**Background**

Beginners want to fly in the living room without hurting themselves or the furniture. A toy company asks for a palm-size quadcopter with caged propellers, sold as a set with a gamepad-style radio transmitter. The maker is a toy moulder with its own assembly line.

**Goals**

- The pilot steers climb, turn, pitch and roll with two thumbs. With both thumbs off, the aircraft holds its height.
- One charge gives 6 minutes of flight. The aircraft is rated at 3.7 V and 7.4 W on average.
- A fingertip 12 mm across can't get through the cage from above or from the sides.
- The aircraft survives a fall of 1 m onto a hard floor.
- A parent can change a propeller with a small screwdriver.

**Constraints**

- Aircraft: at most 90 x 90 mm and 35 mm high, and under 30 g ready to fly.
- Transmitter: at most 140 x 85 x 55 mm, sticks included, to suit a child's hands.
- The company already buys a USB charging lead for a single 3.7 V lithium cell. It ends in a keyed two-pin plug of 1.25 mm pitch. The aircraft must charge through it without being opened.
- The transmitter runs on household AAA cells (LR03, 10.5 x 44.5 mm at most). Their compartment opens only with a tool, and its screw must not come loose from the door.
- Volume: 200,000 sets a year.
- This is a cheap product, and every added part or operation has to earn its place.
- The moulds are simple two-plate tools. Side slides are accepted only where a shape can't be had otherwise. Assembly is by hand, with screwdrivers and soldering irons.

---

## What the living room asks

Weight and size drive everything. I plan for 25 g, so each of four rotors carries 25 / 4 = 6.3 gf in hover. A fall of 1 m brings 0.025 x 9.81 x 1 = 0.25 J to whichever corner lands first. The rating sets the cell: 7.4 W / 3.7 V = 2 A, and 6 minutes of that is 0.2 Ah. I take a 240 mAh pouch, which lasts 0.24 / 2 = 0.12 h, or 7.2 minutes.

## Propeller and motor

The drive is a 6 x 15 mm brushed coreless motor with the propeller pressed straight on its 0.8 mm shaft. All four rotors are alike except for their hand; diagonal pairs turn the same way.

| Each rotor | Needed (estimate) | Motor gives |
|---|---|---|
| Hover | 28,500 rpm, 0.28 mN·m | 0.30 mN·m rated |
| Short peak of one rotor in steering, full cell | 36,000 rpm, 0.45 mN·m | 0.45 mN·m at the 0.75 A limit |

The hover torque follows from the current: 0.66 mN·m/A x (0.49 - 0.06) A = 0.28 mN·m. The voltage fits too. Back-EMF is 2,984 rad/s x 0.66 mV·s = 1.97 V, the winding drops 0.49 x 1.3 = 0.64 V, switch and shunt 0.49 x 0.13 = 0.06 V, and the cell with its plug 1.5 x 0.2 = 0.3 V, which leaves about 0.7 V of the cell's 3.7 V for climbing and steering. The motor's own two bushes carry the propeller.

## Main choices

| Question | Taken | Alternative | Why it loses |
|---|---|---|---|
| Propeller | 30 mm, direct | 34 mm, the most that 90 mm of width allows | Torque at equal thrust grows about with diameter: 0.28 x 34 / 30 = 0.32 mN·m, above the motor's rating. It would need four gear stages |
| Cage | Lower frame and upper guard | One moulding | The grid would block the way for pressing on the propellers, and a two-plate tool couldn't clear the space between grid and motors |
| Flight cell | Under the body | On the deck | 27.3 + 7.7 = 35.0 mm uses up the height before there is any cover |
| Transmitter wiring | Everything on one board | Switches wired to the shells | Two sticks, eight push switches, a power switch and a lamp would need hand-soldered leads |

## Cage and body

The rotors stand 45 mm apart across and 42 mm along. Their rings flare by 4° and share a narrow body that holds the flight board. Grid bars 0.8 mm thick at 9.5 mm pitch leave openings of 8.7 mm, and 9.5 mm at the waist on each side. At the sides, the slot between the hoops is 6.5 mm high.

Below, the 13.2 mm between pod and hoop would let a fingertip through to the blades. A ring 0.8 mm wide and 2 mm high therefore joins the spokes and the arm under each rotor. It leaves 6.2 mm on either side of it, and 9.4 mm at the widest place, beside the waist.

The propeller is 29.7 mm across. Its tips pass 1.3 mm inside the nearest rib and 1.3 mm above the screw bosses. The grid lies 1.1 mm over the hub, so a loosened propeller stays on its shaft.

The guard snaps onto two hooks at the waist. Eight 1.4 x 4 screws then go up through eyes in the lower hoop into the guard's bosses, with 3 mm of thread in each.

## Pods that are also feet

Each motor stands in a slotted tube that ends in a foot. The slots make the wall springy, so a bead of 5.8 mm bore can grip the 6.0 mm can. A claw reaches 0.22 mm over the can's edge against pull-out.

The cell lies in a bay under the floor, with a foam pad above it that is squeezed from 1.5 to 1.05 mm. The lowest point of the cell cover's strap is 6 mm off the ground.

## Leads and electronics

Two 0.5 mm leads from each motor rise in a groove beside the pod, follow the arm, come up through a notch in the board's edge and plug in on top. The cell's 1.1 mm leads end in a 3 A plug under the tail, above the cover's strap. The charging socket and power switch share the tail port.

The board carries a gyro for balance and a barometer for holding height. The controller reads a shunt for each motor and holds that motor to 0.75 A, the four together to 2.56 A, and each one's average in a long climb to 0.51 A. A rotor blocked for 0.3 s stops all four.

## Sticks, keys and three AAA cells

The bought stick modules centre themselves in both directions, so thumbs off means hold height. Each tilts 27.5° until the cap's neck meets the bezel. The cap's domed skirt covers the bezel's window, seen from above, up to 19° of tilt in any direction.

Three AAA cells give 4.5 V. Two would give 3.0 V when fresh, and nothing would be left for the diode and regulator that feed the 3.0 V rail. Ribs beside each plus contact keep a reversed cell from touching it.

The door hooks in with two tabs and takes one screw. Its thread cuts through a 1.7 mm hole once. After that a 1.4 mm waist turns freely there, and the thread can't fall back out.

## Pieces and processes

At 200,000 sets a year, moulds pay for every plastic piece. The deep walls have a draft of 0.6° or more.

| Pieces | Material | Process | What it asks of the shape |
|---|---|---|---|
| Lower frame, upper guard, cell cover | PP | Injection moulded | Slots, claws and hooks formed by shut-offs; beads strip off their pins |
| Propellers, two of each hand | PA6 | Injection moulded | Blades 0.5 to 0.8 mm thick between fine edges, so that they fill |
| Shells, door, keys, slider, shoulder buttons | ABS | Injection moulded | Shells part at their seam, keys under their flange |
| Stick caps | ABS | Injection moulded with two slides | The waist between head and skirt allows nothing simpler |
| Two boards | FR4 | Etched, placed, soldered | Four layers in flight, two in the hand |
| Cell contacts | Steel DC01, nickel plated | Stamped | Flat, with barbs and pips |
| Cell springs | Spring steel, nickel plated | Coiled | Closed ends |
| Cell pad | Foam | Die cut | Self-adhesive |

Motors, cells, sticks, switches, sockets, plugs, lamps, the lamp spacer and screws are bought.

## Assembly and repair

1. Press the motors into the pods, screw on the flight board and plug in the motor leads.
2. Press on the propellers, snap on the guard and drive its eight screws.
3. Turn the aircraft over, plug in the cell, lay it in and screw on the cover.
4. Push the contacts into the rear shell and lower the finished board over their tags. Screw it down, solder the tags and push on the stick caps.
5. Lay keys, slider and shoulder buttons into the front shell, face down. Turn the rear half onto it and drive four screws.
6. Add the AAA cells and the door.

To change a propeller, a parent takes out the eight guard screws and pulls the guard off its sloped hooks.

## Verdicts

| Target | Verdict |
|---|---|
| Aircraft 90 x 90 x 35 mm | Met: 81.4 x 78.4 x 27.3 |
| Under 30 g | Met on estimated piece masses: 25 g. With the transmitter and its AAA cells, the set comes to about 25 + 84 + 35 = 144 g |
| Transmitter 140 x 85 x 55 mm | Met: about 122 x 75 x 46 |
| 6 minutes at 7.4 W | 7.2 minutes from full capacity; to be tested |
| 12 mm fingertip | Met for a rigid tip, with openings of at most 9.5 mm above, 6.5 mm at the sides and 9.4 mm below; soft fingers to be tested |
| Steers with two thumbs | Met in layout: climb and turn on the left stick, pitch and roll on the right; response in flight to be tested |
| Holds height, thumbs off | To be tested |
| 1 m fall | To be tested |
| Propeller change | The guard comes off with a small screwdriver, but eight screws make it slow; that the propeller pulls off before the motor does is to be tested |
| Charges unopened through the given plug | Met in access and pitch: two pins at 1.25 mm in the open tail port. The socket is a Molex PicoBlade; the company must confirm that its plug's key and poles match, or the socket must change |
| AAA compartment | Met: tool needed, screw captive. The largest cell fits: 10.6 mm of height for 10.5, and 49.4 - 0.6 - 44.5 = 4.3 mm for a spring of at most (6 + 3) x 0.35 = 3.15 mm when solid, with 6 working coils and closed ends; the moulds must hold that 0.1 mm of height |
| Simple tools | Met: slides for the stick cap's waist |
| Cheap | Not costed: pieces, moulds and hand assembly must be priced before release |

These weak spots stay open:

- **Climb:** full thrust is an estimated 33 gf at 3.7 V, only 33 / 25 = 1.3 times the weight. The cell plug's limit below allows no more on a fresh cell either, so climb will be gentle throughout and weakest late in a flight. I have to ask the company whether that is enough; more would take stronger motors and a bigger cell plug.
- **Motor heat:** hover already uses 93% of the rated torque, so a long climb at full thrust would overload the motors. The controller therefore eases the climb until each one averages its rated 0.30 / 0.66 + 0.06 = 0.51 A, with short bursts left free for balance, before its can, bare in the pod's slots, could burn a finger; a test must set the time.
- **Cell plug:** four motors at their peak would draw 4 x 0.75 = 3 A, its whole rating, and the electronics add about 0.04 A. To keep it cool beside the cell, the controller holds the four motors together to 4 x 0.64 = 2.56 A, their full throttle at 3.7 V; this costs only a fresh cell's extra thrust.
- **Underside:** the rings that keep fingers off the blades from below weigh 0.35 g together, and each covers about 8% of its rotor's disc. My estimates of thrust and torque leave this out, so hover torque, climb and flight time must be measured with the rings. The rated torque is only 0.30 / 0.28 = 1.07 times what hover needs without them; if the rings take more than that, the motors must be stronger.
- **Stick windows:** a sliver opens behind the skirt at full tilt. To close it, the skirt's edge would have to reach about 1.8 mm lower, and the shoulder switch's bracket lies only 1.4 mm below it. Unless the company agrees to the sliver, that switch must move.

design.py (build123d, millimetres) builds the pieces and their assembly, and ends with product, the parts list, where each made piece names the folder of its shop programs. Its other words: bodies: what moves as one, the first standing still; joins: how the copies of a body hold; joints: a tree, each at 0 in the pose drawn; holds_by: the pair that keeps a setting, or hand, or load; stops: copies that meet at the end of a range; followers: pushed along until they touch; springs: their two ends; cables: drawn only; order: each copy with the way it comes from, and how far; show: about six seconds of the product at work; stands: false if it is held, hung or bolted down; yearly: how many are made in a year; spec: the ratings, loads, sizes and flows of such a product; turn: leaves its place by turning; drives: what moves each axis; balances: it walks, flies, swims or balances. Part 1 of 2:

FILE: design.py
"""Caged palm-size quadcopter with its gamepad transmitter."""

from functools import cache
from math import cos, radians, sin, sqrt, tan

from build123d import *


DRAFT = 0.6
LEAN = tan(radians(DRAFT))
FOOTED = (Align.CENTER, Align.CENTER, Align.MIN)
HUNG = (Align.CENTER, Align.CENTER, Align.MAX)

# ---------------------------------------------------------------- aircraft: +y is the nose, the feet stand on z = 0
ROTOR_X, ROTOR_Y = 22.5, 21
ROTOR = Vector(ROTOR_X, ROTOR_Y)
# side, end, way of turning seen from above, angle of the first blade
ROTORS = {"front right": (1, 1, 1, 85), "rear right": (1, -1, -1, 81), "rear left": (-1, -1, 1, 28), "front left": (-1, 1, -1, 75)}
SKIN = 0.9
TOP_Z, CAGE_Z, FLOOR_Z = 27.3, 17, 18
RING_R, RING_FLARE, HOOP_H, HOOP_T, RIM_R = 17.5, 4, 1.9, 0.95, 0.3
HOOP_TOP = CAGE_Z + HOOP_H
FLARED = (TOP_Z - CAGE_Z) * tan(radians(RING_FLARE))
WAIST_X, WAIST_ANGLE = 26.4, -55  # the flat where two rings meet, and where each ring runs out toward it
END_Y, LOBE_X, DECK_ARC_R, LOBE_R = 23.8, 16, 21.6, 2.5
BODY_WALL, BODY_DRAFT = 1.15, 0.9
BAR_D, BAR_PITCH, BAR_ANGLE = 0.8, 9.5, 40
BAR_Z = TOP_Z - 0.5
POST_ANGLES, WAIST_POST_ANGLE, POST_W = (27, 106), -60, 5.8
TAB_W, TAB_H, PRONG_H = 3.6, 1, 0.7
SEAT_PLAY, LEAD_IN = 0.2, 0.5  # round each post of the guard, in its seat on the frame
RIB_W, RIB_R, POST_BOSS_TOP, EYE_D = 1.2, 16.2, 22.3, 4.4  # the boss behind each outer post stands on the rib's radius
EYE_Z = CAGE_Z + TAB_H
SMALL_SCREW, SMALL_BOSS_D, SMALL_HOLE_D = (1.4, 4), 3, 1.6
SMALL_PILOT = 0.8 * SMALL_SCREW[0] - 0.05
HOOK_W, HOOK_X, CATCH_Z, BARB, BARB_RISE = 2.6, 24.75, 23.4, 0.6, 0.4
PIP_Y, PIP_D = 17.3, 1.4
LAMP_Z, LAMP_D, LAMP_Y = 20.9, 5, 18.5
PORT_W, PORT_SILL = 5.2, 20.4

MOTOR_D, MOTOR_L, MOTOR_Z, SHAFT_D, SHAFT_L = 6, 15, 3.3, 0.8, 4.6  # coreless motor, size 0615
POD_BORE, POD_R, POD_FOOT_R, POD_HEEL, POD_FLOOR, WELL_R = 6.02, 4.1, 3.3, 1.3, 1, 1.8
POD_SLOTS, POD_SLOT_ANGLE, POD_SLOT_TOP = (0, 88, 170, 300), 34, 13
POD_BEAD_D, POD_BEAD_Z, POD_PAD_D, POD_PAD_ANGLE, POD_PAD_H = 5.8, 8, 5.9, 28, 2.8
CLAW_R, CLAW_TOP = 2.78, 19.5
SPOKE_T, SPOKE_ROOT_Z, WAIST_SPOKE_ANGLE = 0.9, 12.5, -83
UNDER_R, UNDER_H = 10.7, 2  # the ring under each rotor, halfway between pod and hoop
ARM_ANGLE, ARM_W, ARM_L, ARM_Z, FIN_R, GROOVE_W = 223, 2.9, 18, 13.3, 7.4, 1.35
BAY_W, BAY_WALL, BAY_FRONT, BAY_BACK, BAY_Z, BAY_SLANT = 19.6, 0.85, 19.6, -10.8, 7.4, 3.2
BAY_Y, BAY_SEAM = (BAY_FRONT + BAY_BACK) / 2, ARM_Z
CELL_SIZE, CELL_EDGE, CELL_TAPER = (17.2, 28, 7.7), 1, 2.6  # a 751726 pouch with its protection board and sleeve, thinner at the board's end
CELL_Z, CELL_BACK = BAY_Z + BAY_WALL, BAY_Y - CELL_SIZE[1] / 2
PAD_SIZE, PAD_R = (10, 14, 1.5), 1.5  # squeezed by a third between the cell and the bay's roof
CELL_SLOT_X, CELL_SLOT_W = -6.4, 5
CUP_D, CUP_Z, CUP_FLOOR = 5.2, 12.5, 1  # the cell cover's two ears
STRAP_W, STRAP_T, STRAP_KNEE, CHEEK_T, CHEEK_Z = 5, 0.9, (-14.2, 6), 0.8, 9.8
FC_Z, FC_T, FC_GAP = 23.9, 0.8, 0.2  # flight board
FC_TOP = FC_Z + FC_T
FC_SCREW_X = 12.2
FC_PEG, FC_PEG_D, FC_PEG_TOP = (-3.8, 11.5), 1.3, FC_TOP + 0.5  # it lets the board in only nose first
FC_PROPS = [(*FC_PEG, 2.4), (-3.6, -18.3, 1.4), (3.6, -18.3, 1.4)]  # x, y, diameter
MOTOR_SOCKET, MOTOR_SOCKET_SIZE, MOTOR_PITCH, MOTOR_PLUG_END = (8.1, 2.85), (4.2, 4.3, 1.4), 1.2, 3  # JST ACH, BM02B-ACHSS
LEAD_NOTCH, LEAD_NOTCH_D = (8.4, 7.9), 3  # the motor's leads come up here, from the board's edge
LAMP_LEAD_Y, LEAD_PITCH, LAMP_HOLE_D = 16.8, 2.54, 0.8
# Molex PicoBlade 53261-0271 for the charging lead; its anchor ears lie behind the tail's wall, so that its mouth stands back in the port
SOCKET_SIZE, SOCKET_EARS, SOCKET_Y, PIN_PITCH = (4.25, 4.2, 3.4), (7.65, 2.8, 2.8), -23.2, 1.25
CELL_SOCKET_SIZE, CELL_SOCKET_Y, CELL_PITCH, CELL_PIN_D, PLUG_L, MATED_H = (7.5, 3.8, 6), -14.3, 2.5, 1, 6.5, 8.1  # JST EH, B2B-EH-A
CELL_PIN_Y, PLUG_WINDOW, FLOOR_RAIL = CELL_SOCKET_Y - 0.3, (-16.8, -11.4), 1.6
SWITCH_SIZE, SWITCH_Y, SWITCH_TRAVEL, SWITCH_PEGS, SWITCH_HOLE_D = (6.7, 2.7, 1.4), -20.8, 1.5, 3, 0.9  # MSK-12C02 or C&K PCM12 pattern, with a long knob

PROP_Z, HUB_H, HUB_D, STEM_D, STEM_H = 18.7, 6.6, 4.4, 3, 3.6
PROP_BORE, PROP_GRIP = 0.9, 0.75  # three flats in the bore crush on the shaft
HUB_PIT_D, HUB_PIT_H = 1.1, 0.3  # it hides the gate's scar
BLADES, BLADE_EDGE, BLADE_CAMBER = 3, 0.25, 0.05
FOIL = [(0.1, 0.9), (0.35, 1), (0.75, 0.9)]  # share of the chord from the leading edge, share of the thickness
BLADE_ROOT = [(1.2, 1, 5.4, -1, 4.3, 0.8), (4, 1.7, 5.7, -2.8, 3.1, 0.8), (6.6, 2.1, 5.8, -4.4, 2.2, 0.75)]
BLADE_TIP = [BLADE_ROOT[-1], (10, 1.9, 5.8, -3.5, 3.4, 0.7), (13, 1.2, 5.7, -2.3, 4.5, 0.6), (14.8, 0.1, 5.6, -1.3, 5.1, 0.5)]

# ---------------------------------------------------------------- transmitter: x across, y toward the shoulders, its face on z = 0
HELD = Location((-35.5, 11, 113), (50, 0, -2))
# right half of the outline: x, y, and how far the face's crease lies inside it
EAR = [(15, 23.1, 1), (19.8, 24.7, 1), (25, 27, 1)]
FLANK = [EAR[-1], (31.4, 25.6, 1), (38.9, 21.7, 1), (46.7, 15.1, 1), (52.4, 7.5, 1.4), (57.2, -3, 2), (60, -14.4, 2.5), (61, -25.5, 2.8), (60.2, -34.5, 3),
         (56.2, -42.3, 3.3), (50, -46.6, 4), (43, -47.3, 5), (35.5, -44.5, 5.6), (29, -39.5, 5.6), (24, -35.4, 5.4), (18, -33.6, 5)]
WALL, SIDE_WALL, PANEL_H, PANEL_STEP, PANEL_R = 1.6, 2.3, 0.6, 0.4, 0.8
BEVEL_Z, SEAM_Z, RABBET, RABBET_H = -6, -13, 1.3, 1.2
BACK_Z = -27.7
BACK_ROWS = [(-19, 0.35), (-23, 1.1), (-26, 3), (BACK_Z, 5.5)]  # depth, inset
BACK_ROOM_ROWS = [(-19, 2.4), (-22.5, 3), (-24.8, 4.4), (BACK_Z + WALL, 6.3)]
CENTRE_PANEL = [(10.6, 14), (14.2, 0), (14.2, -14), (15.3, -28), (15.3, -40)]
GRIP_PANEL = [(20.6, -40), (20.5, -17), (22.6, -17), (26.4, -26.2), (43.3, -21), (43.4, -4), (43.6, 5), (47, 7.2), (66, 3), (66, -55), (20.6, -55)]
STICK_X, PIVOT_Z, STICK_TILT = 26, -4.5, 27.5  # at this tilt the cap's neck meets the bezel
BEZEL_R, BEZEL_GAP, BROW_R, WINDOW_W, WINDOW_R = 16.9, 1.4, 21.5, 19.2, 7.5
DOME_OUT = [(16.1, 0.9), (13.5, 4.1), (8.8, 7.5)]
DOME_IN = [(15.1, -WALL), (13, 2.4), (8.8, 6.6)]
SKIRT_R, SKIRT_T, SKIRT_ANGLE, NECK_D, HEAD_D, HEAD_Z, CROWN_R, CAP_H = 13.6, 1.1, 70, 6, 14.8, 20.4, 18, 22.8
DIMPLES, DIMPLE_D = [(3.1, 5, 40), (5.8, 10, 22)], 1.4  # radius, count, first angle
LEVER_D, LEVER_FLAT, LEVER_GRIP, CRUSH = 4, 3, (8.5, 14), 0.1
GIMBAL_W, GIMBAL_H, GIMBAL_TILT, BARREL, POT_SIZE = 13, 10.5, 30, (3.6, 11), (3.2, 9.6, 10)
GIMBAL_LEGS = [(x, y) for x in (-5.5, 5.5) for y in (-5.5, 5.5)]
POT_PINS = [[(8.6, d) for d in (-2.5, 0, 2.5)], [(d, -8.6) for d in (-2.5, 0, 2.5)]]
# x, y, the way that its arrow points
KEYS = {"forward trim": (-1.8, 2.2, 113), "back trim": (1.7, -5.6, 293), "heading": (-38.2, -18, 163), "return": (-30.1, -20.5, 343),
        "left trim": (30.1, -20.5, 197), "right trim": (38.2, -18, 17)}
KEY_L, KEY_W, KEY_TOP, KEY_TRAVEL, PLAY = 6.5, 5, 2, 0.25, 0.2
FLOAT = 0.4  # keys, slider and shoulder buttons stand this far off the shell, so that no tolerance jams them or presses a switch
KEY_SEAT, KEY_FLANGE = -WALL - FLOAT, 1
KEY_NOSE, KEY_RIB = 0.9, (1.2, 3)  # a key that is laid in backwards lands with its flange on the rib between the pair
TACT_W, TACT_H, PLUNGER_D = 6, 3.6, 3.4  # tactile switch 6 x 6
TACT_PINS = [(x, y) for x in (-2.25, 2.25) for y in (-3.25, 3.25)]
# right-angle switch, C&K PTS645VL58, from its plunger's tip: two terminals, and behind them the bracket's two legs
SIDE_REACH, SIDE_AXIS_H, SIDE_BRACKET = 3.25, 4, (6.8, 7.4, 3.3)
SIDE_PINS, SIDE_LEGS, LEG_HOLE_D = [(-5.85, -2.25), (-5.85, 2.25)], [(-8.35, -3.5), (-8.35, 3.5)], 1.3
LED_Y, LED_D, LED_Z, SPACER_D = 9.9, 3, -3, 4
SLIDE_Y, RECESS, RECESS_Z, SLOT, KNOB_W, KNOB_TOP, SLIDE_TRAVEL = -16.2, (17, 8.8), -0.6, (7.2, 4.4), 3.6, 1.8, 3
SLIDE_BODY, SLIDE_LEVER, SLIDER_Z = (11, 5.6, 5), (2, 2, 3), (-3 - FLOAT, -2 - FLOAT)
SLIDE_PINS = [(x, 0) for x in (-3, 0, 3)]
SHOULDER, SHOULDER_R, SHOULDER_SPAN, SHOULDER_Z = Vector(16, -13.5), 42, (37, 66), (-10.7, -3.2)  # the arc that the shoulder follows
HINGE = SHOULDER + Vector(SHOULDER_R - 6, 0).rotate(Axis.Z, 69)
HINGE_D, HINGE_HUB_D, PRESS_ANGLE, PRESS_R, SHOULDER_FREE, SHOULDER_SWING = 2, 4.4, 42, 37.5, 1, 0.85
SHOULDER_EDGE = 0.8  # radius round the button's face
SHOULDER_RELIEF = 0.3  # the button's free end stands back by this angle, to swing past the edge of its notch
TOE_R, TOE_RAMP, TOE_H = 0.9, (1.2, 2.4), 5
BACKSTOP_D, BACKSTOP_INSET = 1.6, 1.7  # the switch clicks well before the button meets this stop
TOE = SHOULDER + Vector(PRESS_R + TOE_R, 0).rotate(Axis.Z, PRESS_ANGLE)
BACKSTOP = SHOULDER + Vector(SHOULDER_R - BACKSTOP_INSET - BACKSTOP_D / 2, 0).rotate(Axis.Z, PRESS_ANGLE + 7)
TX_Z, TX_T = -12.6, 1.6  # transmitter board
TX_TOP = TX_Z + TX_T
TX_OUTLINE = [(31, 11.7), (36, 17), (38.5, 17), (47.5, 8), (51, 0), (51, -26.4)]
TX_SCREWS = [(s * 46, y) for s in (-1, 1) for y in (-3, -22.5)]
PIN_HOLE_D, TAG_HOLE_D, TX_HOLE_D = 1, 1.5, 2.2
ROOF_RIB_X, DOWEL_D, DOWEL_TOP = 14, 2, -8.5
TX_DOWELS = [(-ROOF_RIB_X, 5), (ROOF_RIB_X, -9.3)]
BUZZER, SOUND_HOLE_D, SOUND_HOLE_R = (-38, -8.3), 1.6, 3.2
SHELL_SCREWS = [(s * x, y) for s in (-1, 1) for x, y in ((10, 14.6), (47, -33))]
SCREW_D, SCREW_L, BOSS_D, WELL_D, WELL_Z = 2, 8, 4.4, 4.6, -14.8
AAA_D, AAA_L, AAA_PITCH, AAA_Y, AAA_Z = 10.3, 44.3, 11, -6.5, -20.9  # IEC LR03
BOX_SIZE, ROOF_Z, BOX_WALL = (52, 33.4), -15.6, 1.4
DOOR_T, DOOR_LEDGE, DOOR_TAB_X, DOOR_TAB_W, DOOR_SCREW_Y, EAR_D, EAR_Z = 1.5, 1, 12, 6, 14, 6.4, -24.8
DOOR_Z = BACK_Z + DOOR_T
DOOR_SCREW_L, DOOR_WAIST, DOOR_HOLE_D, DOOR_SEAT_Z = 10, (1.4, 5), 1.7, EAR_Z - 1.2  # the thread cuts its way through the door once, and then can't fall out
NAIL_X, NAIL_SIZE = 20.5, (8, 4.2, DOOR_T + 0.8)
CONTACT_X, CONTACT_T, CONTACT_H, CONTACT_W, TAG_W, TAG_Y, TAG_H, TAG_POINT = 24.7, 0.3, 10.5, 9.7, 1.2, -3.8, 5.6, 0.6
TOOTH, TOOTH_Y, TOOTH_L = 0.18, 6.5, 1.2  # barbs on the contacts' edges
PIP_TOP_D, PIP_H, PIP_UP = 1.6, 0.6, AAA_Z - ROOF_Z + CONTACT_H  # a cell's plus pole bears on the pip, or a spring sits round it
NUB_GAP, GUIDE_T = 4.4, 1.2  # ribs let only the plus pole's nub reach its pip
BRIDGE_PIPS, END_PIPS = (-AAA_PITCH / 2, AAA_PITCH / 2), (0,)
AAA_ROWS = {-1: 1, 0: -1, 1: 1}  # row, and the side on which its plus pole lies
SIGN_X, SIGN_SIZE = 18, (4, 1)
SPRING_D, SPRING_WIRE, SPRING_COILS, SPRING_FREE = 3.6, 0.35, 6, 9.5  # 3.7 N, and 3 N on the shortest cell
SPRING_L = 2 * CONTACT_X - PIP_H - AAA_L


def polar(r, angle):
    return Vector(r * cos(radians(angle)), r * sin(radians(angle)))


def level(z):
    return Plane.XY.offset(z)


def facing(angle, r=0, centre=ROTOR):
    """An upright plane that looks outward from the centre; its y is the height."""
    return Plane(centre + polar(r, angle), polar(1, angle + 90), polar(1, angle))


def radial(angle, centre=ROTOR):
    """An upright plane through the centre; its x is the radius and its y the height."""
    return Plane(centre, polar(1, angle), polar(1, angle - 90))


def outline(*points):
    with BuildSketch() as shape:
        with BuildLine():
            Polyline(*points, close=True)
        make_face()
    return shape.sketch


def wedge(width, top, bottom, lean=LEAN):
    """The section of a wall that narrows downward."""
    narrow = width / 2 - (top - bottom) * lean
    return outline((-width / 2, top), (-narrow, bottom), (narrow, bottom), (width / 2, top))


def sector(inner, outer, first, last, centre=SHOULDER):
    """A piece of a ring."""
    angles = (first, (first + last) / 2, last)
    with BuildSketch() as band:
        with BuildLine():
            for r in (inner, outer):
                ThreePointArc(*(centre + polar(r, a) for a in angles))
            for a in (first, last):
                Line(centre + polar(inner, a), centre + polar(outer, a))
        make_face()
    return band.sketch


def pillar(d, start, end):
    """A drafted boss or core pin from the height start to the height end, where it is d across."""
    wide = d / 2 + abs(end - start) * LEAN
    with BuildPart() as pin:
        with Locations((0, 0, min(start, end))):
            Cone(*((wide, d / 2) if start < end else (d / 2, wide)), abs(end - start), align=FOOTED)
    return pin.part


def cage_plan(grow, end_y=END_Y):
    """A quarter of the cage's outline."""
    r, waist = RING_R + grow, WAIST_X + grow
    start = ROTOR + polar(r, WAIST_ANGLE)
    corner = (waist, start.Y - (start.X - waist) * tan(radians(90 + WAIST_ANGLE)))
    end = (ROTOR_X - sqrt(r**2 - (end_y - ROTOR_Y) ** 2), end_y)
    with BuildSketch() as plan:
        with BuildLine():
            Polyline(end, (0, end_y), (0, 0), (waist, 0), corner, start)
            ThreePointArc(start, ROTOR + polar(r, 60), end)
        make_face()
    return plan.sketch


def deck_plan(inset, end_y):
    """A quarter of the waisted body's outline."""
    ring, arc, lobe = RING_R - SKIN + inset, DECK_ARC_R + inset, LOBE_X - inset
    neck = (ROTOR_X - ring, ROTOR_Y)
    corner = (lobe, ROTOR_Y - sqrt(arc**2 - (neck[0] + arc - lobe) ** 2))
    end = (ROTOR_X - sqrt(ring**2 - (end_y - ROTOR_Y) ** 2), end_y)
    with BuildSketch() as plan:
        with BuildLine():
            Polyline(end, (0, end_y), (0, 0), (lobe, 0), corner)
            RadiusArc(corner, neck, arc)
            RadiusArc(neck, end, ring)
        make_face()
        fillet(plan.vertices().sort_by_distance(corner)[0], LOBE_R - inset)
    return plan.sketch


@cache
def cage_cone(grow=0):
    """A quarter of the solid that the flared rings lie on."""
    run = (TOP_Z - CAGE_Z) * LEAN
    with BuildPart() as cone:
        loft([level(CAGE_Z) * cage_plan(grow + FLARED, END_Y + grow + run), level(TOP_Z) * cage_plan(grow, END_Y + grow)], ruled=True)
    return cone.part


def post_face(gap=0, notch=True, lead=0):
    """A post seen from outside, blended into the upper hoop and notched for the frame's tab. With lead: its seat, which flares at the top of the lower hoop."""
    half, under = POST_W / 2 + gap, TOP_Z - HOOP_H
    flare = [(half - 0.1, HOOP_TOP - lead), (half - 0.1 + lead, HOOP_TOP)] if lead else []
    with BuildSketch() as face:
        with BuildLine():
            Polyline((0, CAGE_Z), (half - 0.1, CAGE_Z), *flare, (half + 0.1, under), (half + 2, under), (half + 2, TOP_Z), (0, TOP_Z), close=True)
        make_face()
        fillet(face.vertices().sort_by_distance((half, under))[0], 1)
        mirror(about=Plane.YZ)
        if notch:
            with Locations((0, CAGE_Z)):
                Rectangle(TAB_W + 0.5 - 2 * gap, 2 * TAB_H, mode=Mode.SUBTRACT)
    return face.sketch


def post_zones(gap=0, notch=True, lead=0):
    """Where the ring's wall is left standing as posts."""
    with BuildPart() as zones:
        for angle in POST_ANGLES:
            extrude(facing(angle, RING_R - 3) * post_face(gap, notch, lead), 6)
        extrude(facing(WAIST_POST_ANGLE, RING_R - 3) * post_face(gap, False, lead), 6)
        with Locations((WAIST_X - 2, 0, CAGE_Z)):
            Box(8, 5.5, TOP_Z - CAGE_Z, align=Align.MIN)
    return zones.part


POST_SPOTS = [ROTOR + polar(RIB_R, angle) for angle in POST_ANGLES]


def post_boss(angle):
    """The screw boss behind an outer post, with the pad and the rib that carry it up to the hoop."""
    inner, top = RING_R - SKIN - 0.1, BAR_Z + 0.2
    with BuildPart() as boss:
        with Locations(ROTOR + polar(RIB_R, angle)):
            add(pillar(SMALL_BOSS_D, POST_BOSS_TOP, EYE_Z))
        chamfer(boss.edges().sort_by(Axis.Z)[0], 0.3)
        loft([level(z) * sector(r, RING_R - 0.2, angle - half, angle + half, ROTOR) for z, r, half in ((POST_BOSS_TOP, inner - 0.05, 5.4), (top, inner, 5.6))], ruled=True)
        with BuildSketch(level(POST_BOSS_TOP)):
            with Locations(Location(ROTOR + polar(RIB_R, angle), angle)):
                Rectangle(SKIN, RIB_W, align=(Align.MIN, Align.CENTER))
        extrude(amount=top - POST_BOSS_TOP, taper=DRAFT)
    return boss.part


@cache
def make_upper_guard():
    run, body_run = ((TOP_Z - CAGE_Z) * tan(radians(angle)) for angle in (DRAFT, BODY_DRAFT))
    with BuildPart() as grid:
        for angle in (BAR_ANGLE, BAR_ANGLE + 90):
            with BuildSketch(facing(angle)):
                with Locations((0, BAR_Z)), GridLocations(BAR_PITCH, 0, 3, 1):
                    Circle(BAR_D / 2)
            extrude(amount=RING_R + 4, both=True)
        extrude(level(TOP_Z) * cage_plan(-SKIN / 2), -2, mode=Mode.INTERSECT)
    with BuildPart() as kept:
        add(post_zones())
        with Locations((0, 0, TOP_Z - HOOP_H)):
            Box(2 * ROTOR_X, 2 * ROTOR_Y, HOOP_H, align=Align.MIN)
    with BuildPart() as guard:
        # upper hoop, posts and grid
        add(cage_cone())
        add(cage_cone(-SKIN), mode=Mode.SUBTRACT)
        add(kept.part, mode=Mode.INTERSECT)
        extrude(guard.faces().group_by(Axis.Z)[0].filter_by(lambda prong: prong.area < 1), PRONG_H)
        add(grid.part)
        add([post_boss(angle) for angle in POST_ANGLES])
        with Locations(*POST_SPOTS):
            add(pillar(SMALL_PILOT, EYE_Z, CAGE_Z + SMALL_SCREW[1] + 0.5), mode=Mode.SUBTRACT)
        # ledge inside the waist, which the frame's hook snaps over; its top slopes, so that a pull frees it
        inner, ledge = WAIST_X - SKIN, HOOK_X + 0.05
        with BuildSketch(Plane.XZ):
            add(outline((inner, TOP_Z), (inner - 0.06, CATCH_Z + BARB_RISE), (ledge, CATCH_Z), (ledge, CATCH_Z - 0.5), (WAIST_X - 0.1, CATCH_Z - 2.5), (WAIST_X - 0.1, TOP_Z)))
        extrude(amount=-HOOK_W / 2)
        # deck and body walls
        loft([level(CAGE_Z) * deck_plan(body_run, END_Y + run), level(TOP_Z) * deck_plan(0, END_Y)], ruled=True)
        loft([level(CAGE_Z) * deck_plan(BODY_WALL - body_run, END_Y - SKIN + run), level(TOP_Z - SKIN) * deck_plan(BODY_WALL, END_Y - SKIN - 0.05)], ruled=True, mode=Mode.SUBTRACT)
        with Locations((0, 0, CAGE_Z)):
            Box(LOBE_X + 1, ROTOR_Y, FLOOR_Z - CAGE_Z, align=Align.MIN, mode=Mode.SUBTRACT)
        with Locations((ROTOR_X - RING_R - FLARED - 0.1, ROTOR_Y - 0.6, CAGE_Z)):
            Box(3, 5, HOOP_H, align=Align.MIN, mode=Mode.SUBTRACT)
        # way for the motor leads
        with BuildSketch(facing(ARM_ANGLE, ARM_L - 2)):
            with Locations((0, FLOOR_Z)):
                Rectangle(GROOVE_W + 0.4, 3.8)
        extrude(amount=5, mode=Mode.SUBTRACT)
        mirror(about=Plane.XZ)
        mirror(about=Plane.YZ)
        fillet(guard.faces().sort_by(Axis.Z)[-1].outer_wire().edges(), RIM_R)
        # lamp notch in the nose, port in the tail, two pips in the deck
        with BuildSketch(Plane.XZ.offset(-END_Y)):
            with Locations((0, LAMP_Z)):
                Circle(PORT_W / 2)
                add(wedge(PORT_W, 0, -5, -LEAN))
        extrude(amount=1.5, both=True, mode=Mode.SUBTRACT)
        with BuildSketch(Plane.XZ.offset(END_Y)):
            add(wedge(PORT_W - 0.1, TOP_Z - SKIN, CAGE_Z - 1, -LEAN))
        extrude(amount=1.5, both=True, mode=Mode.SUBTRACT)
        with Locations((0, PIP_Y, TOP_Z), (0, -PIP_Y, TOP_Z)):
            Hole(PIP_D / 2, 0.1)
    return guard.part


def groove():
    """The leads' way from under the motor, up the fin and along the arm."""
    with BuildPart() as way:
        extrude(facing(ARM_ANGLE) * wedge(GROOVE_W, FLOOR_Z, POD_HEEL), ARM_L)
        with BuildSketch(radial(ARM_ANGLE)):
            add(outline((0, POD_HEEL + SKIN), (FIN_R - 1.7, POD_HEEL + SKIN), (FIN_R - 0.9, ARM_Z + 1), (ARM_L - 5, ARM_Z + 1), (ARM_L - 1.5, FLOOR_Z), (0, FLOOR_Z)))
        extrude(amount=ARM_W, both=True, mode=Mode.INTERSECT)
    return way.part


def pod_room():
    """The motor's seat and the well for its leads. A bead halfway up the springy staves grips the can, and a pad over each slot centres its top."""
    seat, below, above, mouth = (POD_BORE / 2 + (z - MOTOR_Z) * tan(radians(BODY_DRAFT)) for z in (MOTOR_Z, POD_BEAD_Z - 2, POD_BEAD_Z + 2, FLOOR_Z))
    bead, pad = [(below, POD_BEAD_Z - 2), (POD_BEAD_D / 2, POD_BEAD_Z), (above, POD_BEAD_Z + 2)], POD_PAD_D / 2
    with BuildPart() as room:
        with BuildSketch(radial(0)):
            add(outline((0, POD_FLOOR), (WELL_R, POD_FLOOR), (WELL_R + 0.1, MOTOR_Z), (seat, MOTOR_Z), *bead, (mouth, FLOOR_Z), (0, FLOOR_Z)))
        revolve(axis=Axis(ROTOR, (0, 0, 1)))
        for angle in POD_SLOTS:
            with BuildSketch(radial(angle - POD_PAD_ANGLE / 2)):
                add(outline((pad, POD_SLOT_TOP), (POD_R, POD_SLOT_TOP), (POD_R, FLOOR_Z), (mouth + 0.1, FLOOR_Z), (pad + POD_PAD_H * LEAN, POD_SLOT_TOP + POD_PAD_H)))
            revolve(axis=Axis(ROTOR, (0, 0, 1)), revolution_arc=POD_PAD_ANGLE, mode=Mode.SUBTRACT)
    return room.part


def pod_slots():
    """They bare the motor's can, and leave the pod's wall springy."""
    rows = ((0, POD_PAD_D / 2 - 0.25, POD_SLOT_ANGLE / 2 + 3), (POD_SLOT_TOP, POD_PAD_D / 2 - 0.05, POD_SLOT_ANGLE / 2))
    with BuildPart() as slots:
        for angle in POD_SLOTS:
            loft([level(z) * sector(inner, POD_R + 1, angle - half, angle + half, ROTOR) for z, inner, half in rows], ruled=True)
    return slots.part


def pod_claw():
    """It stands on the pod's rim, over the outer slot, and holds the can down by its edge."""
    side, rim = MOTOR_D / 2 + 0.02, MOTOR_Z + MOTOR_L
    with BuildPart() as claw:
        with BuildSketch(radial(POD_SLOTS[0] - POD_PAD_ANGLE / 2)):
            add(outline((side, POD_SLOT_TOP + POD_PAD_H), (POD_R - 0.3, POD_SLOT_TOP + POD_PAD_H), (POD_R, FLOOR_Z), (POD_R - 0.1, CLAW_TOP), (side + 0.2, CLAW_TOP), (CLAW_R, rim + 0.4),
                        (CLAW_R, rim), (side, rim - 0.25)))
        revolve(axis=Axis(ROTOR, (0, 0, 1)), revolution_arc=POD_PAD_ANGLE)
    return claw.part


def bay_plan(inset):
    """The outline of the flight cell's bay at its seam."""
    with BuildSketch() as plan:
        with Locations((0, BAY_Y)):
            RectangleRounded(BAY_W - 2 * inset, BAY_FRONT - BAY_BACK - 2 * inset, 1.4 - inset)
    return plan.sketch


@cache
def make_lower_frame():
    behind = FLARED - SKIN - SEAT_PLAY
    with BuildPart() as backing:
        extrude(level(CAGE_Z) * cage_plan(FLARED), HOOP_H)
        extrude(level(CAGE_Z) * cage_plan(behind - HOOP_T), HOOP_H, mode=Mode.SUBTRACT)
        add(post_zones(SEAT_PLAY + 1.1, notch=False), mode=Mode.INTERSECT)
    with BuildPart() as seats:
        add(post_zones(SEAT_PLAY, lead=LEAD_IN))
        loft([level(z) * cage_plan(grow) for z, grow in ((CAGE_Z, behind), (HOOP_TOP - LEAD_IN, behind), (HOOP_TOP, behind - 0.3))], ruled=True, mode=Mode.SUBTRACT)
    with BuildPart() as arm:
        extrude(facing(ARM_ANGLE) * wedge(ARM_W, FLOOR_Z, POD_HEEL), ARM_L)
        with BuildSketch(radial(ARM_ANGLE)) as side:
            add(outline((POD_R - 1, POD_HEEL), (FIN_R - 0.8, POD_HEEL), (FIN_R, ARM_Z), (ARM_L, ARM_Z), (ARM_L, FLOOR_Z), (POD_R - 1, FLOOR_Z)))
            fillet(side.vertices().sort_by_distance((FIN_R, ARM_Z))[0], 1)
        extrude(amount=ARM_W, both=True, mode=Mode.INTERSECT)
    with BuildPart() as hook:
        barb = CATCH_Z + BARB_RISE
        with BuildSketch(Plane.XZ):
            add(outline((HOOK_X - 1.05, HOOP_TOP), (HOOK_X - 0.05, HOOP_TOP), (HOOK_X, CATCH_Z), (HOOK_X + BARB, barb), (HOOK_X + BARB, barb + 0.4), (HOOK_X - 0.1, barb + 1.6),
                        (HOOK_X - 0.95, barb + 1.6)))
        extrude(amount=-HOOK_W)
        extrude(Plane.YZ * wedge(HOOK_W - 0.1, barb + 2, HOOP_TOP, -LEAN), WAIST_X, dir=(1, 0, 0), mode=Mode.INTERSECT)
    with BuildPart() as window:
        extrude(level(CAGE_Z) * deck_plan(FLOOR_RAIL, END_Y - SKIN), FLOOR_Z - CAGE_Z)
        mirror(about=Plane.YZ)
        mirror(about=Plane.XZ)
        with Locations((0, PLUG_WINDOW[0], CAGE_Z)):
            Box(BAY_W, PLUG_WINDOW[1] - PLUG_WINDOW[0], HOOP_H, align=(Align.CENTER, Align.MIN, Align.MIN), mode=Mode.INTERSECT)
    with BuildPart() as frame:
        # lower hoop, which steps in behind each post of the guard
        extrude(level(CAGE_Z) * cage_plan(FLARED, ROTOR_Y - 0.5), HOOP_H)
        extrude(level(CAGE_Z) * cage_plan(FLARED - HOOP_T, ROTOR_Y - 0.5), HOOP_H, mode=Mode.SUBTRACT)
        add(backing.part)
        add(seats.part, mode=Mode.SUBTRACT)
        with Locations((HOOK_X, 0, CAGE_Z)):
            Box(3, HOOK_W / 2 + 0.2, HOOP_H, align=Align.MIN, mode=Mode.SUBTRACT)
            Box(1.3, 3.6, HOOP_H, align=(Align.MAX, Align.MIN, Align.MIN))
        with Locations((HOOK_X, HOOK_W / 2 + 0.2, CAGE_Z)):
            Box(1, 2.1, HOOP_H, align=Align.MIN)
        add(hook.part)
        # an eye under each boss of the guard, with a funnel that leads the boss in
        with Locations(*POST_SPOTS):
            seat = SMALL_BOSS_D / 2 + SEAT_PLAY
            with Locations((0, 0, CAGE_Z)):
                Cylinder(EYE_D / 2, TAB_H, align=FOOTED)
                Cylinder(SMALL_HOLE_D / 2, TAB_H, align=FOOTED, mode=Mode.SUBTRACT)
            with Locations((0, 0, EYE_Z)):
                Cone(seat, seat + LEAD_IN - 0.1, HOOP_TOP - EYE_Z, align=FOOTED, mode=Mode.SUBTRACT)
        # pod, spokes and arm
        with BuildSketch(radial(0)):
            add(outline((0, 0), (POD_FOOT_R - 0.4, 0), (POD_FOOT_R, 0.4), (POD_FOOT_R + 0.1, POD_HEEL), (POD_R - 0.2, POD_HEEL), (POD_R, FLOOR_Z), (0, FLOOR_Z)))
        revolve(axis=Axis(ROTOR, (0, 0, 1)))
        add(pod_slots(), mode=Mode.SUBTRACT)
        for angle, reach in [*((a, RIB_R - EYE_D / 2 + 0.5) for a in POST_ANGLES), (WAIST_SPOKE_ANGLE, RING_R + 0.4)]:
            loft([facing(angle, POD_R - 0.5) * wedge(SPOKE_T, FLOOR_Z, SPOKE_ROOT_Z), facing(angle, reach) * wedge(SPOKE_T, FLOOR_Z, CAGE_Z - 0.3)], ruled=True)
        add(arm.part)
        # a ring on the spokes keeps fingers off the blades from below; the leads' groove cuts through it
        with BuildSketch(radial(0)):
            with Locations((UNDER_R, 0)):
                add(wedge(BAR_D, FLOOR_Z, FLOOR_Z - UNDER_H))
        revolve(axis=Axis(ROTOR, (0, 0, 1)))
        add([pod_room(), groove()], mode=Mode.SUBTRACT)
        add(pod_claw())
        # floor of the body
        extrude(level(CAGE_Z) * deck_plan(0.1, END_Y - SKIN - 0.1), FLOOR_Z - CAGE_Z)
        mirror(about=Plane.XZ)
        # a boss for the flight board above the floor, and one for the cell cover below it
        with Locations((FC_SCREW_X, 0)):
            add([pillar(SMALL_BOSS_D, FLOOR_Z, FC_Z), pillar(SMALL_BOSS_D, CAGE_Z, CUP_Z)])
            add([pillar(SMALL_PILOT, FC_Z, FLOOR_Z + 1), pillar(SMALL_PILOT, CUP_Z, CAGE_Z)], mode=Mode.SUBTRACT)
        extrude(Plane.YZ.offset(BAY_W / 2 - 0.3) * wedge(SMALL_BOSS_D - 0.6, CAGE_Z, BAY_SEAM + SEAT_PLAY), FC_SCREW_X - BAY_W / 2 - 0.5, dir=(1, 0, 0))
        mirror(about=Plane.YZ)
        # upper part of the cell's bay, with a slot behind for the cell's leads
        extrude(level(BAY_SEAM) * bay_plan(BAY_WALL - BODY_WALL), FLOOR_Z - BAY_SEAM, taper=-DRAFT)
        extrude(level(BAY_SEAM) * bay_plan(BAY_WALL), CAGE_Z - BAY_SEAM, taper=DRAFT, mode=Mode.SUBTRACT)
        with BuildSketch(level(BAY_SEAM)):
            with Locations((CELL_SLOT_X, BAY_BACK)):
                Rectangle(CELL_SLOT_W, 3)
        extrude(amount=CAGE_Z - BAY_SEAM, taper=DRAFT, mode=Mode.SUBTRACT)
        # tail: window for the cell's plug, with room for a fingernail on each side, and the tongue under the charging socket
        add(window.part, mode=Mode.SUBTRACT)
        with BuildSketch(Plane.XZ.offset(END_Y + 0.1)):
            add(wedge(PORT_W - 0.2, PORT_SILL, CAGE_Z, -LEAN))
            with Locations((0, PORT_SILL)):
                Rectangle(2.4, 4, mode=Mode.SUBTRACT)
        extrude(amount=-SKIN - 0.2)
        # nose: cradle under the lamp
        with BuildSketch(Plane.XZ.offset(-END_Y - 0.1)):
            add(wedge(PORT_W - 0.2, LAMP_Z - 1.5, CAGE_Z, 0))
            with Locations((0, LAMP_Z)):
                Circle(LAMP_D / 2 + 0.05, mode=Mode.SUBTRACT)
        extrude(amount=SKIN + 0.3)
        # props under the board's nose and tail, and its peg
        with BuildSketch(level(FLOOR_Z)):
            for x, y, d in FC_PROPS:
                with Locations((x, y)):
                    Circle(d / 2)
        extrude(amount=FC_Z - FLOOR_Z, taper=1)
        with Locations(FC_PEG):
            add(pillar(FC_PEG_D, FC_Z, FC_PEG_TOP))
    return frame.part


def cover_body(inset):
    """The cell cover's tray, or with an inset its hollow; it rises at the back, where the cell is thin."""
    floor, back, slant = BAY_Z + inset, BAY_BACK + inset, BAY_SLANT - 0.6 * inset
    with BuildPart() as tray:
        extrude(level(BAY_SEAM) * bay_plan(inset), floor - BAY_SEAM, taper=DRAFT)
        extrude(Plane.YZ * outline((back, floor), (back + slant, floor), (back, floor + slant)), BAY_W, both=True, mode=Mode.SUBTRACT)
    return tray.part


def strap_lines():
    """The tail strap from its tip to the tray: its outer line, its inner line, and the top of its cheeks."""
    tail, (knee_y, low), post_y = (-END_Y - 0.1, CAGE_Z - 0.7), STRAP_KNEE, BAY_BACK - 0.15
    run = (knee_y - tail[0]) / (tail[1] - low)
    outer = [(tail[0], CAGE_Z), tail, STRAP_KNEE, (BAY_BACK + BAY_WALL - 0.1, low), (BAY_BACK + BAY_WALL, BAY_SEAM)]
    inner, cheeks = ([(knee_y + shift - run * (CAGE_Z - z), CAGE_Z), (knee_y + shift, z), (post_y - (BAY_SEAM - z) * LEAN, z), (post_y, BAY_SEAM)]
                     for shift, z in ((0.4, low + STRAP_T), (-0.6, CHEEK_Z)))
    return outer, inner, cheeks


def strap_channel():
    """The hollow between the strap's cheeks."""
    _, inner, _ = strap_lines()
    with BuildPart() as channel:
        extrude(Plane.YZ * outline(*inner, (inner[-1][0], CAGE_Z)), STRAP_W, both=True)
        extrude(Plane.XZ * wedge(STRAP_W - 2 * CHEEK_T, CAGE_Z, STRAP_KNEE[1]), END_Y, dir=(0, -1, 0), mode=Mode.INTERSECT)
    return channel.part


COVER_SCREWS = [(-FC_SCREW_X, 0), (FC_SCREW_X, 0)]


@cache
def make_cell_cover():
    """Shuts the flight cell in from below, and its strap guards the plug. The cell is charged in place; the cover comes off only for repair."""
    outer, _, cheeks = strap_lines()
    seat = SMALL_BOSS_D / 2 + SEAT_PLAY / 2
    with BuildPart() as strap:
        extrude(Plane.YZ * outline(*outer, *reversed(cheeks)), STRAP_W, both=True)
        extrude(Plane.XZ * wedge(STRAP_W, CAGE_Z, STRAP_KNEE[1]), END_Y + 1, dir=(0, -1, 0), mode=Mode.INTERSECT)
        add(strap_channel(), mode=Mode.SUBTRACT)
    with BuildPart() as cover:
        add([cover_body(0), strap.part])
        # two cupped ears, which the frame's bosses enter
        with BuildSketch(level(BAY_SEAM)):
            SlotCenterToCenter(2 * FC_SCREW_X, CUP_D)
        extrude(amount=CUP_Z - CUP_FLOOR - BAY_SEAM)
        with Locations(*[(x, y, CUP_Z) for x, y in COVER_SCREWS]):
            Cone(seat, seat + 0.25, BAY_SEAM - CUP_Z, align=FOOTED, mode=Mode.SUBTRACT)
            Cylinder(SMALL_HOLE_D / 2, CUP_FLOOR, align=HUNG, mode=Mode.SUBTRACT)
        add(cover_body(BAY_WALL), mode=Mode.SUBTRACT)
    return cover.part


def camber_line(lead_y, lead_z, trail_y, trail_z):
    """A blade's middle line: the leading edge, the stations of FOIL, and the trailing edge."""
    lead, chord = Vector(lead_y, lead_z), Vector(trail_y - lead_y, trail_z - lead_z)
    return [lead + chord * s + Vector(0, 4 * s * (1 - s) * BLADE_CAMBER * chord.length) for s in (0, *(s for s, _ in FOIL), 1)]


def blade_section(r, *sizes):
    """A cambered aerofoil, square to the blade's radius."""
    *edges, thickness = sizes
    line = camber_line(*edges)
    chord = line[0] - line[-1]
    halves = [Vector(0, t / 2 * chord.length / chord.X) for t in (BLADE_EDGE, *(share * thickness for _, share in FOIL), BLADE_EDGE)]
    with BuildSketch(Plane.YZ.offset(r)) as section:
        with BuildLine():
            for side in (1, -1):
                Spline([p + half * side for p, half in zip(line, halves)])
            for end in (0, -1):
                Line(line[end] - halves[end], line[end] + halves[end])
        make_face()
    return section.sketch


@cache
def make_propeller_ccw():
    with BuildPart() as blade:
        for rows in (BLADE_ROOT, BLADE_TIP):
            loft([blade_section(*row) for row in rows])
    with BuildPart() as propeller:
        with BuildSketch(Plane.XZ):
            with BuildLine():
                Polyline((0, HUB_H), (0, 0), (STEM_D / 2 - 0.05, 0), (STEM_D / 2, STEM_H), (HUB_D / 2, STEM_H), (HUB_D / 2 - 0.05, HUB_H - 1.4))
                EllipticalCenterArc((0, HUB_H - 1.4), HUB_D / 2 - 0.05, 1.4, start_angle=0, arc_size=90)
            make_face()
        revolve(axis=Axis.Z)
        with PolarLocations(0, BLADES):
            add(blade.part)
        with BuildSketch():
            Circle(PROP_BORE / 2)
            RegularPolygon(PROP_GRIP / 2, 3, major_radius=False, mode=Mode.INTERSECT)
        extrude(amount=MOTOR_Z + MOTOR_L + SHAFT_L - PROP_Z, mode=Mode.SUBTRACT)
        Cone(PROP_BORE / 2 + 0.15, PROP_GRIP / 2 - 0.05, 0.4, align=FOOTED, mode=Mode.SUBTRACT)
        with Locations((0, 0, HUB_H)):
            Cone(HUB_PIT_D / 2 - 0.1, HUB_PIT_D / 2, HUB_PIT_H, align=HUNG, mode=Mode.SUBTRACT)
    return propeller.part


def make_propeller_cw():
    with BuildPart() as propeller:
        add(mirror(make_propeller_ccw(), Plane.XZ, mode=Mode.PRIVATE))
    return propeller.part


def both_sides(half):
    """An outline's points from those of its right half."""
    return [*half, *((-x, y) for x, y in reversed(half))]


CELL_PINS = [(-CELL_PITCH / 2, CELL_PIN_Y), (CELL_PITCH / 2, CELL_PIN_Y)]


def make_flight_board():
    inset = BODY_WALL + FC_GAP
    with BuildPart() as board:
        with BuildSketch():
            add(deck_plan(inset, END_Y - SKIN - FC_GAP - 0.05))
            with Locations(LEAD_NOTCH):
                Circle(LEAD_NOTCH_D / 2, mode=Mode.SUBTRACT)
            mirror(about=Plane.XZ)
            mirror(about=Plane.YZ)
            with Locations((-FC_SCREW_X, 0), (FC_SCREW_X, 0), FC_PEG):
                Circle(SMALL_HOLE_D / 2, mode=Mode.SUBTRACT)
            with Locations(*CELL_PINS):
                Circle(CELL_PIN_D / 2, mode=Mode.SUBTRACT)
            for y, pitch, d in ((LAMP_LEAD_Y, LEAD_PITCH, LAMP_HOLE_D), (SWITCH_Y, SWITCH_PEGS, SWITCH_HOLE_D)):
                with Locations((0, y)), GridLocations(pitch, 0, 2, 1):
                    Circle(d / 2, mode=Mode.SUBTRACT)
        extrude(amount=FC_T)
    return board.part


def make_cell_pad():
    with BuildPart() as pad:
        with BuildSketch():
            RectangleRounded(*PAD_SIZE[:2], PAD_R)
        extrude(amount=PAD_SIZE[2])
    return pad.part


def make_motor_can():
    """Can, magnet on its support, two bushes and the brush cap."""
    r, bush = MOTOR_D / 2, SHAFT_D / 2 + 0.02
    with BuildPart() as can:
        with BuildSketch(Plane.XZ):
            add(outline((0, 0), (r - 0.2, 0), (r, 0.2), (r, MOTOR_L - 0.3), (r - 0.3, MOTOR_L), (bush, MOTOR_L), (bush, MOTOR_L - 1.5), (0.6, MOTOR_L - 1.5), (0.6, 5.7),
                        (bush, 5.7), (bush, 4.2), (2, 4.2), (2, MOTOR_L - 1.2), (r - 0.35, MOTOR_L - 1.2), (r - 0.35, 2.6), (0.9, 2.6), (0.9, 1), (0, 1)))
        revolve(axis=Axis.Z)
    return can.part


def make_motor_rotor():
    """Shaft, commutator, flange and the copper cup."""
    r = SHAFT_D / 2
    with BuildPart() as rotor:
        with BuildSketch(Plane.XZ):
            add(outline((0, 1.03), (0.7, 1.03), (0.7, 3.2), (2.5, 3.2), (2.5, MOTOR_L - 1.8), (2.15, MOTOR_L - 1.8), (2.15, 4), (0.8, 4), (0.8, 4.17), (r, 4.17),
                        (r, MOTOR_L + SHAFT_L - 0.1), (r - 0.1, MOTOR_L + SHAFT_L), (0, MOTOR_L + SHAFT_L)))
        revolve(axis=Axis.Z)
    return rotor.part


def make_flight_cell():
    with BuildPart() as cell:
        Box(*CELL_SIZE, align=FOOTED)
        chamfer(cell.edges().group_by(Axis.Z)[0].sort_by(Axis.Y)[0], CELL_TAPER)
        fillet(cell.edges(), CELL_EDGE)
    return cell.part


def make_charging_socket():
    """Hangs under the board with its mouth on y = 0."""
    width, depth, height = SOCKET_SIZE
    with BuildPart() as socket:
        with Locations((0, 0.4)):
            Box(*SOCKET_EARS, align=(Align.CENTER, Align.MIN, Align.MAX))
        Box(width, depth, height, align=(Align.CENTER, Align.MIN, Align.MAX))
        with Locations((0, 0, -height / 2 - 0.1)):
            Box(width - 1, 2 * 3.2, height - 1.4, mode=Mode.SUBTRACT)
        with Locations((0, 0, -height)):
            Box(2.2, 2 * 2.4, 1.4, mode=Mode.SUBTRACT)
        with Locations((0, 2.1, -height / 2)), GridLocations(PIN_PITCH, 0, 2, 1):
            Box(0.3, 3, 0.5)
    return socket.part


def make_cell_socket():
    """Its two pins are cropped 0.8 above the board."""
    width, depth, height = CELL_SOCKET_SIZE
    with BuildPart() as socket:
        Box(width, depth, height, align=HUNG)
        with Locations((0, 0, PLUG_L - MATED_H)):
            Box(width - 1, depth - 1, height, align=HUNG, mode=Mode.SUBTRACT)
        with Locations((0, 1, PLUG_L - MATED_H)):
            Box(1.2, depth, height, align=HUNG, mode=Mode.SUBTRACT)
        with Locations(*[(x, y - CELL_SOCKET_Y) for x, y in CELL_PINS]):
            Box(0.64, 0.64, FC_T + 0.8, align=FOOTED)
    return socket.part


def make_cell_plug():
    width, depth, _ = CELL_SOCKET_SIZE
    with BuildPart() as plug:
        with Locations((0, 0, -MATED_H)):
            Box(width - 0.98, depth - 0.98, PLUG_L, align=FOOTED)
        # key, and the flange that fingernails pull on
        with Locations((0, 0.25, -MATED_H)):
            Box(1, depth - 0.6, PLUG_L - 0.5, align=FOOTED)
            Box(width - 0.1, depth - 0.5, 0.6, align=FOOTED)
    return plug.part


def make_motor_socket():
    """Open above; toward y the plug's tail and its leads lie over a sill."""
    width, depth, height = MOTOR_SOCKET_SIZE
    with BuildPart() as socket:
        with Locations((0, 0.15)):
            Box(width, depth, height, align=FOOTED)
        with Locations((0, 0, 0.2)):
            Box(width - 1.2, 3, height, align=FOOTED, mode=Mode.SUBTRACT)
        with Locations((0, 0, 0.5)):
            Box(width - 2, depth, height, align=(Align.CENTER, Align.MIN, Align.MIN), mode=Mode.SUBTRACT)
    return socket.part


def make_motor_plug():
    """Pressed into its socket from above; it fits only one way."""
    width, _, height = MOTOR_SOCKET_SIZE
    with BuildPart() as plug:
        with Locations((0, 0, 0.2)):
            Box(width - 1.18, 3.02, height - 0.2, align=FOOTED)
        with Locations((0, 0, 0.5)):
            Box(width - 2, MOTOR_PLUG_END, height - 0.5, align=(Align.CENTER, Align.MIN, Align.MIN))
    return plug.part


def make_power_switch():
    with BuildPart() as switch:
        Box(*SWITCH_SIZE, align=FOOTED)
        with Locations((0, 0, 0.2)):
            Box(3 + SWITCH_TRAVEL, 1.6, 1, align=FOOTED, mode=Mode.SUBTRACT)
        with Locations((0, -1, 0.2)):
            Box(2 + SWITCH_TRAVEL, 1, 1, align=FOOTED, mode=Mode.SUBTRACT)
        with GridLocations(SWITCH_PEGS, 0, 2, 1):
            Cylinder(0.375, 0.5, align=HUNG)
    return switch.part


def make_power_knob():
    with BuildPart() as knob:
        with Locations((0, 0, 0.23)):
            Box(3, 1.54, 0.94, align=FOOTED)
            Box(1.9, END_Y + 0.8 + SWITCH_Y, 0.94, align=(Align.CENTER, Align.MAX, Align.MIN))
    return knob.part


def lamp(d, height):
    """A leaded lamp's body, its flange on z = 0."""
    with BuildPart() as body:
        Cylinder(d / 2, height, align=FOOTED)
        fillet(body.edges().sort_by(Axis.Z)[-1], d / 2 - 0.15)
        Cylinder(d / 2 + 0.4, 1, align=FOOTED)
    return body.part


def make_nose_lamp():
    """Shines along y; its leads are bent up into the board."""
    back = LAMP_LEAD_Y - LAMP_Y
    with BuildPart() as led:
        with Locations(Plane.ZX):
            add(lamp(LAMP_D, 8.6))
        with GridLocations(LEAD_PITCH, 0, 2, 1):
            Box(0.5, 0.25 - back, 0.5, align=(Align.CENTER, Align.MAX, Align.CENTER))
            with Locations((0, back)):
                Box(0.5, 0.5, FC_TOP + 0.4 - LAMP_Z, align=FOOTED)
    return led.part

def tapping_screw(d, length, waist=None):
    """Pan head, cross recess, for plastics. waist: diameter and length of a captive screw's plain neck."""
    head_r, head_h = 0.95 * d, 0.83 * d
    neck = [(d / 2, -waist[1]), (waist[0] / 2, -waist[1]), (waist[0] / 2, 0)] if waist else [(d / 2, 0)]
    with BuildPart() as screw:
        with BuildSketch(Plane.XZ):
            add(outline((0, -length), (0.1 * d, -length), (d / 2, 0.8 * d - length), *neck, (head_r, 0), (head_r, 0.48 * d), (0.65 * d, head_h), (0, head_h)))
        revolve(axis=Axis.Z)
        with Locations((0, 0, head_h)), PolarLocations(0, 2, angular_range=180):
            Box(d, 0.22 * d, 0.45 * d, align=HUNG, mode=Mode.SUBTRACT)
    return screw.part


def pad_plan(inset, share=0):
    """The transmitter's outline, drawn in by inset and by a share of the way to the face's crease."""
    rows = EAR + FLANK[1:]
    spots = [Vector(x, y) for x, y, _ in rows]
    runs = [Vector(1, 0), *((c - b).normalized() + (b - a).normalized() for a, b, c in zip(spots, spots[1:], spots[2:])), Vector(-1, 0)]
    moved = [p + Vector(t.Y, -t.X).normalized() * (inset + share * row[2]) for p, t, row in zip(spots, runs, rows)]
    with BuildSketch() as plan:
        with BuildLine() as rim:
            Spline(moved[:len(EAR)], tangents=[(1, 0), (1, 0)], tangent_scalars=(1, 1))
            Spline(moved[len(EAR) - 1:], tangents=[(1, 0), (-1, 0)], tangent_scalars=(1, 1))
            mirror(about=Plane.YZ)
            for end in (moved[0], moved[-1]):
                Line(end, (-end.X, end.Y))
        make_face()
    return plan.sketch


@cache
def front_body(inset, top):
    """From the face over the bevel down to the seam."""
    with BuildPart() as body:
        loft([level(top) * pad_plan(inset + 0.15, 1), level(top + 0.4 * (BEVEL_Z - top)) * pad_plan(inset + 0.15, 0.5), level(BEVEL_Z) * pad_plan(inset + 0.15)])
        loft([level(BEVEL_Z) * pad_plan(inset + 0.15), level(SEAM_Z) * pad_plan(inset)], ruled=True)
    return body.part


def rear_body(inset, rows):
    """From the seam down to the back."""
    with BuildPart() as body:
        loft([level(SEAM_Z) * pad_plan(inset), level(rows[0][0]) * pad_plan(rows[0][1])], ruled=True)
        loft([level(z) * pad_plan(i) for z, i in rows])
    return body.part


def dome(arc, foot):
    """A solid under an arc, about a stick's axis."""
    with BuildPart() as solid:
        with BuildSketch(Plane.XZ):
            with BuildLine():
                ThreePointArc(*arc)
                Polyline(arc[-1], (0, arc[-1][1]), (0, foot), (arc[0][0] + 0.02, foot), arc[0])
            make_face()
        revolve(axis=Axis.Z)
    return solid.part


def shoulder_notches():
    with BuildPart() as notches:
        top = level(SHOULDER_Z[1] + PLAY) * sector(SHOULDER_R - 4, SHOULDER_R + 2, SHOULDER_SPAN[0] - 0.4, SHOULDER_SPAN[1] + 0.4)
        loft([top, level(SEAM_Z) * sector(SHOULDER_R - 4.2, SHOULDER_R + 2.2, SHOULDER_SPAN[0] - 0.6, SHOULDER_SPAN[1] + 0.6)], ruled=True)
        mirror(about=Plane.YZ)
    return notches.part


STICKS = [(-STICK_X, 0), (STICK_X, 0)]
HINGES = [(-HINGE.X, HINGE.Y), (HINGE.X, HINGE.Y)]
KEY_PLACES = [Location((x, y), angle) for x, y, angle in KEYS.values()]


@cache
def make_front_shell():
    with BuildPart() as panels:
        with BuildSketch(level(SEAM_Z)) as plan:
            add(outline(*GRIP_PANEL))
            fillet(plan.vertices().filter_by(lambda v: -30 < v.Y < -18 or (v.Y > 4 and v.X < 50)), 2.5)
            mirror(about=Plane.YZ)
            add(outline(*both_sides(CENTRE_PANEL)))
            with Locations(*STICKS):
                Circle(BEZEL_R + BEZEL_GAP, mode=Mode.SUBTRACT)
            fillet(plan.vertices().filter_by(lambda v: (20 < abs(v.X) < 24 and -19 < v.Y < -16) or v.Y == CENTRE_PANEL[0][1]), PANEL_R)
        extrude(amount=PANEL_H - SEAM_Z, dir=(0, 0, 1))
        add(front_body(0, PANEL_H), mode=Mode.INTERSECT)
    with BuildPart() as brows:
        with BuildSketch(radial(15, Vector(STICK_X, 0))):
            add(outline((BEZEL_R - 1, -0.5), (BROW_R, -0.5), (BROW_R, 0), (BROW_R - 1.8, 0.45), (BEZEL_R - 1, 0.45)))
        revolve(axis=Axis((STICK_X, 0, 0), (0, 0, 1)), revolution_arc=130)
        mirror(about=Plane.YZ)
    with BuildPart() as shell:
        # face, raised panels and bezels
        add(front_body(PANEL_STEP, 0))
        add(panels.part)
        add(brows.part)
        with Locations(*STICKS):
            Cylinder(BEZEL_R, DOME_OUT[0][1], align=FOOTED)
            add(dome(DOME_OUT, 0))
        with Locations((0, LED_Y, PANEL_H)):
            Cone(2.7, 2.3, 0.6, align=FOOTED)
        # hollow, with a rabbet for the rear shell's lip
        add(front_body(SIDE_WALL, -WALL), mode=Mode.SUBTRACT)
        extrude(level(SEAM_Z) * pad_plan(RABBET), RABBET_H, dir=(0, 0, 1), mode=Mode.SUBTRACT)
        with Locations(*STICKS):
            add(dome(DOME_IN, -WALL - 1), mode=Mode.SUBTRACT)
        add(shoulder_notches(), mode=Mode.SUBTRACT)
        # bosses for the screws, and the pins on which the shoulder buttons turn
        with Locations(*SHELL_SCREWS):
            add(pillar(BOSS_D, -1, SEAM_Z))
            add(pillar(0.8 * SCREW_D - 0.1, SEAM_Z, -2.5), mode=Mode.SUBTRACT)
        with Locations(*HINGES):
            add(pillar(BOSS_D, -1, SHOULDER_Z[1] + PLAY))
            add(pillar(HINGE_D, SHOULDER_Z[1] + PLAY, SHOULDER_Z[0] - 1.4))
            with Locations((0, 0, SHOULDER_Z[0] - 1.4)):
                Cone(HINGE_D / 2 - 0.4, HINGE_D / 2, 0.6, align=HUNG)
        # a stop behind each shoulder button, and a rib between each pair of keys
        with Locations((-BACKSTOP.X, BACKSTOP.Y), BACKSTOP):
            add(pillar(BACKSTOP_D, -1.3, BEVEL_Z))
        for first, second in zip(KEY_PLACES[::2], KEY_PLACES[1::2]):
            with Locations(Location((first.position + second.position) / 2 + Vector(0, 0, -1), first.orientation.Z)):
                Box(*KEY_RIB, KEY_FLANGE - KEY_SEAT - 1, align=HUNG)
        # the switch's recess
        with Locations((0, SLIDE_Y, -1)):
            Box(RECESS[0] + 2, RECESS[1] + 2, 1, align=HUNG)
        with BuildSketch(level(RECESS_Z)):
            with Locations((0, SLIDE_Y)):
                RectangleRounded(*RECESS, 0.6)
        extrude(amount=2, taper=-5, mode=Mode.SUBTRACT)
        # windows
        with BuildSketch(level(-WALL - 1)):
            with Locations(*STICKS):
                RectangleRounded(WINDOW_W, WINDOW_W, WINDOW_R)
            with Locations(*KEY_PLACES):
                RectangleRounded(KEY_L + 2 * PLAY, KEY_W + 2 * PLAY, 0.6)
            with Locations((0, SLIDE_Y)):
                Rectangle(*SLOT)
            with Locations((0, LED_Y)):
                Circle(LED_D / 2 + 0.15)
        extrude(amount=12, mode=Mode.SUBTRACT)
        with Locations((0, LED_Y, -WALL)):
            Cone(LED_D / 2 + 0.15 + LEAD_IN, LED_D / 2 + 0.15, LEAD_IN, align=FOOTED, mode=Mode.SUBTRACT)
    return shell.part


def bay_block(grow, bottom, top):
    """The cell bay, larger by grow, drafted toward its roof."""
    with BuildPart() as block:
        with BuildSketch(level(top)):
            with Locations((0, AAA_Y)):
                RectangleRounded(BOX_SIZE[0] + 2 * grow, BOX_SIZE[1] + 2 * grow, 0.5 + grow)
        extrude(amount=bottom - top, taper=-DRAFT)
    return block.part


def door_plan(grow):
    with BuildSketch() as plan:
        with Locations((0, AAA_Y)):
            RectangleRounded(BOX_SIZE[0] + 2 * (DOOR_LEDGE + grow), BOX_SIZE[1] + 2 * (DOOR_LEDGE + grow), 1.5 + grow)
        with Locations((0, DOOR_SCREW_Y)):
            Circle(EAR_D / 2 + PLAY + grow)
            Rectangle(EAR_D + 2 * (PLAY + grow), 5, align=(Align.CENTER, Align.MAX))
    return plan.sketch


def tab_windows():
    """The door's tabs hook over the back here; the bay's wall is open above them."""
    with BuildPart() as windows:
        for side in (-1, 1):
            with BuildSketch(level(DOOR_Z - PLAY)):
                with Locations((side * DOOR_TAB_X, AAA_Y - BOX_SIZE[1] / 2 - 1.3)):
                    Rectangle(DOOR_TAB_W + 0.6, 3.6)
            extrude(amount=SEAM_Z - DOOR_Z + PLAY / 2, taper=-1)
    return windows.part


# the contacts lie alike at the two ends of the bay, turned about its middle
BAY_ENDS = [Location((0, AAA_Y)), Location((0, AAA_Y), 180)]
TAGS = [tuple((end * Pos(CONTACT_X + CONTACT_T / 2, TAG_Y - AAA_PITCH)).position)[:2] for end in BAY_ENDS]  # plus and minus
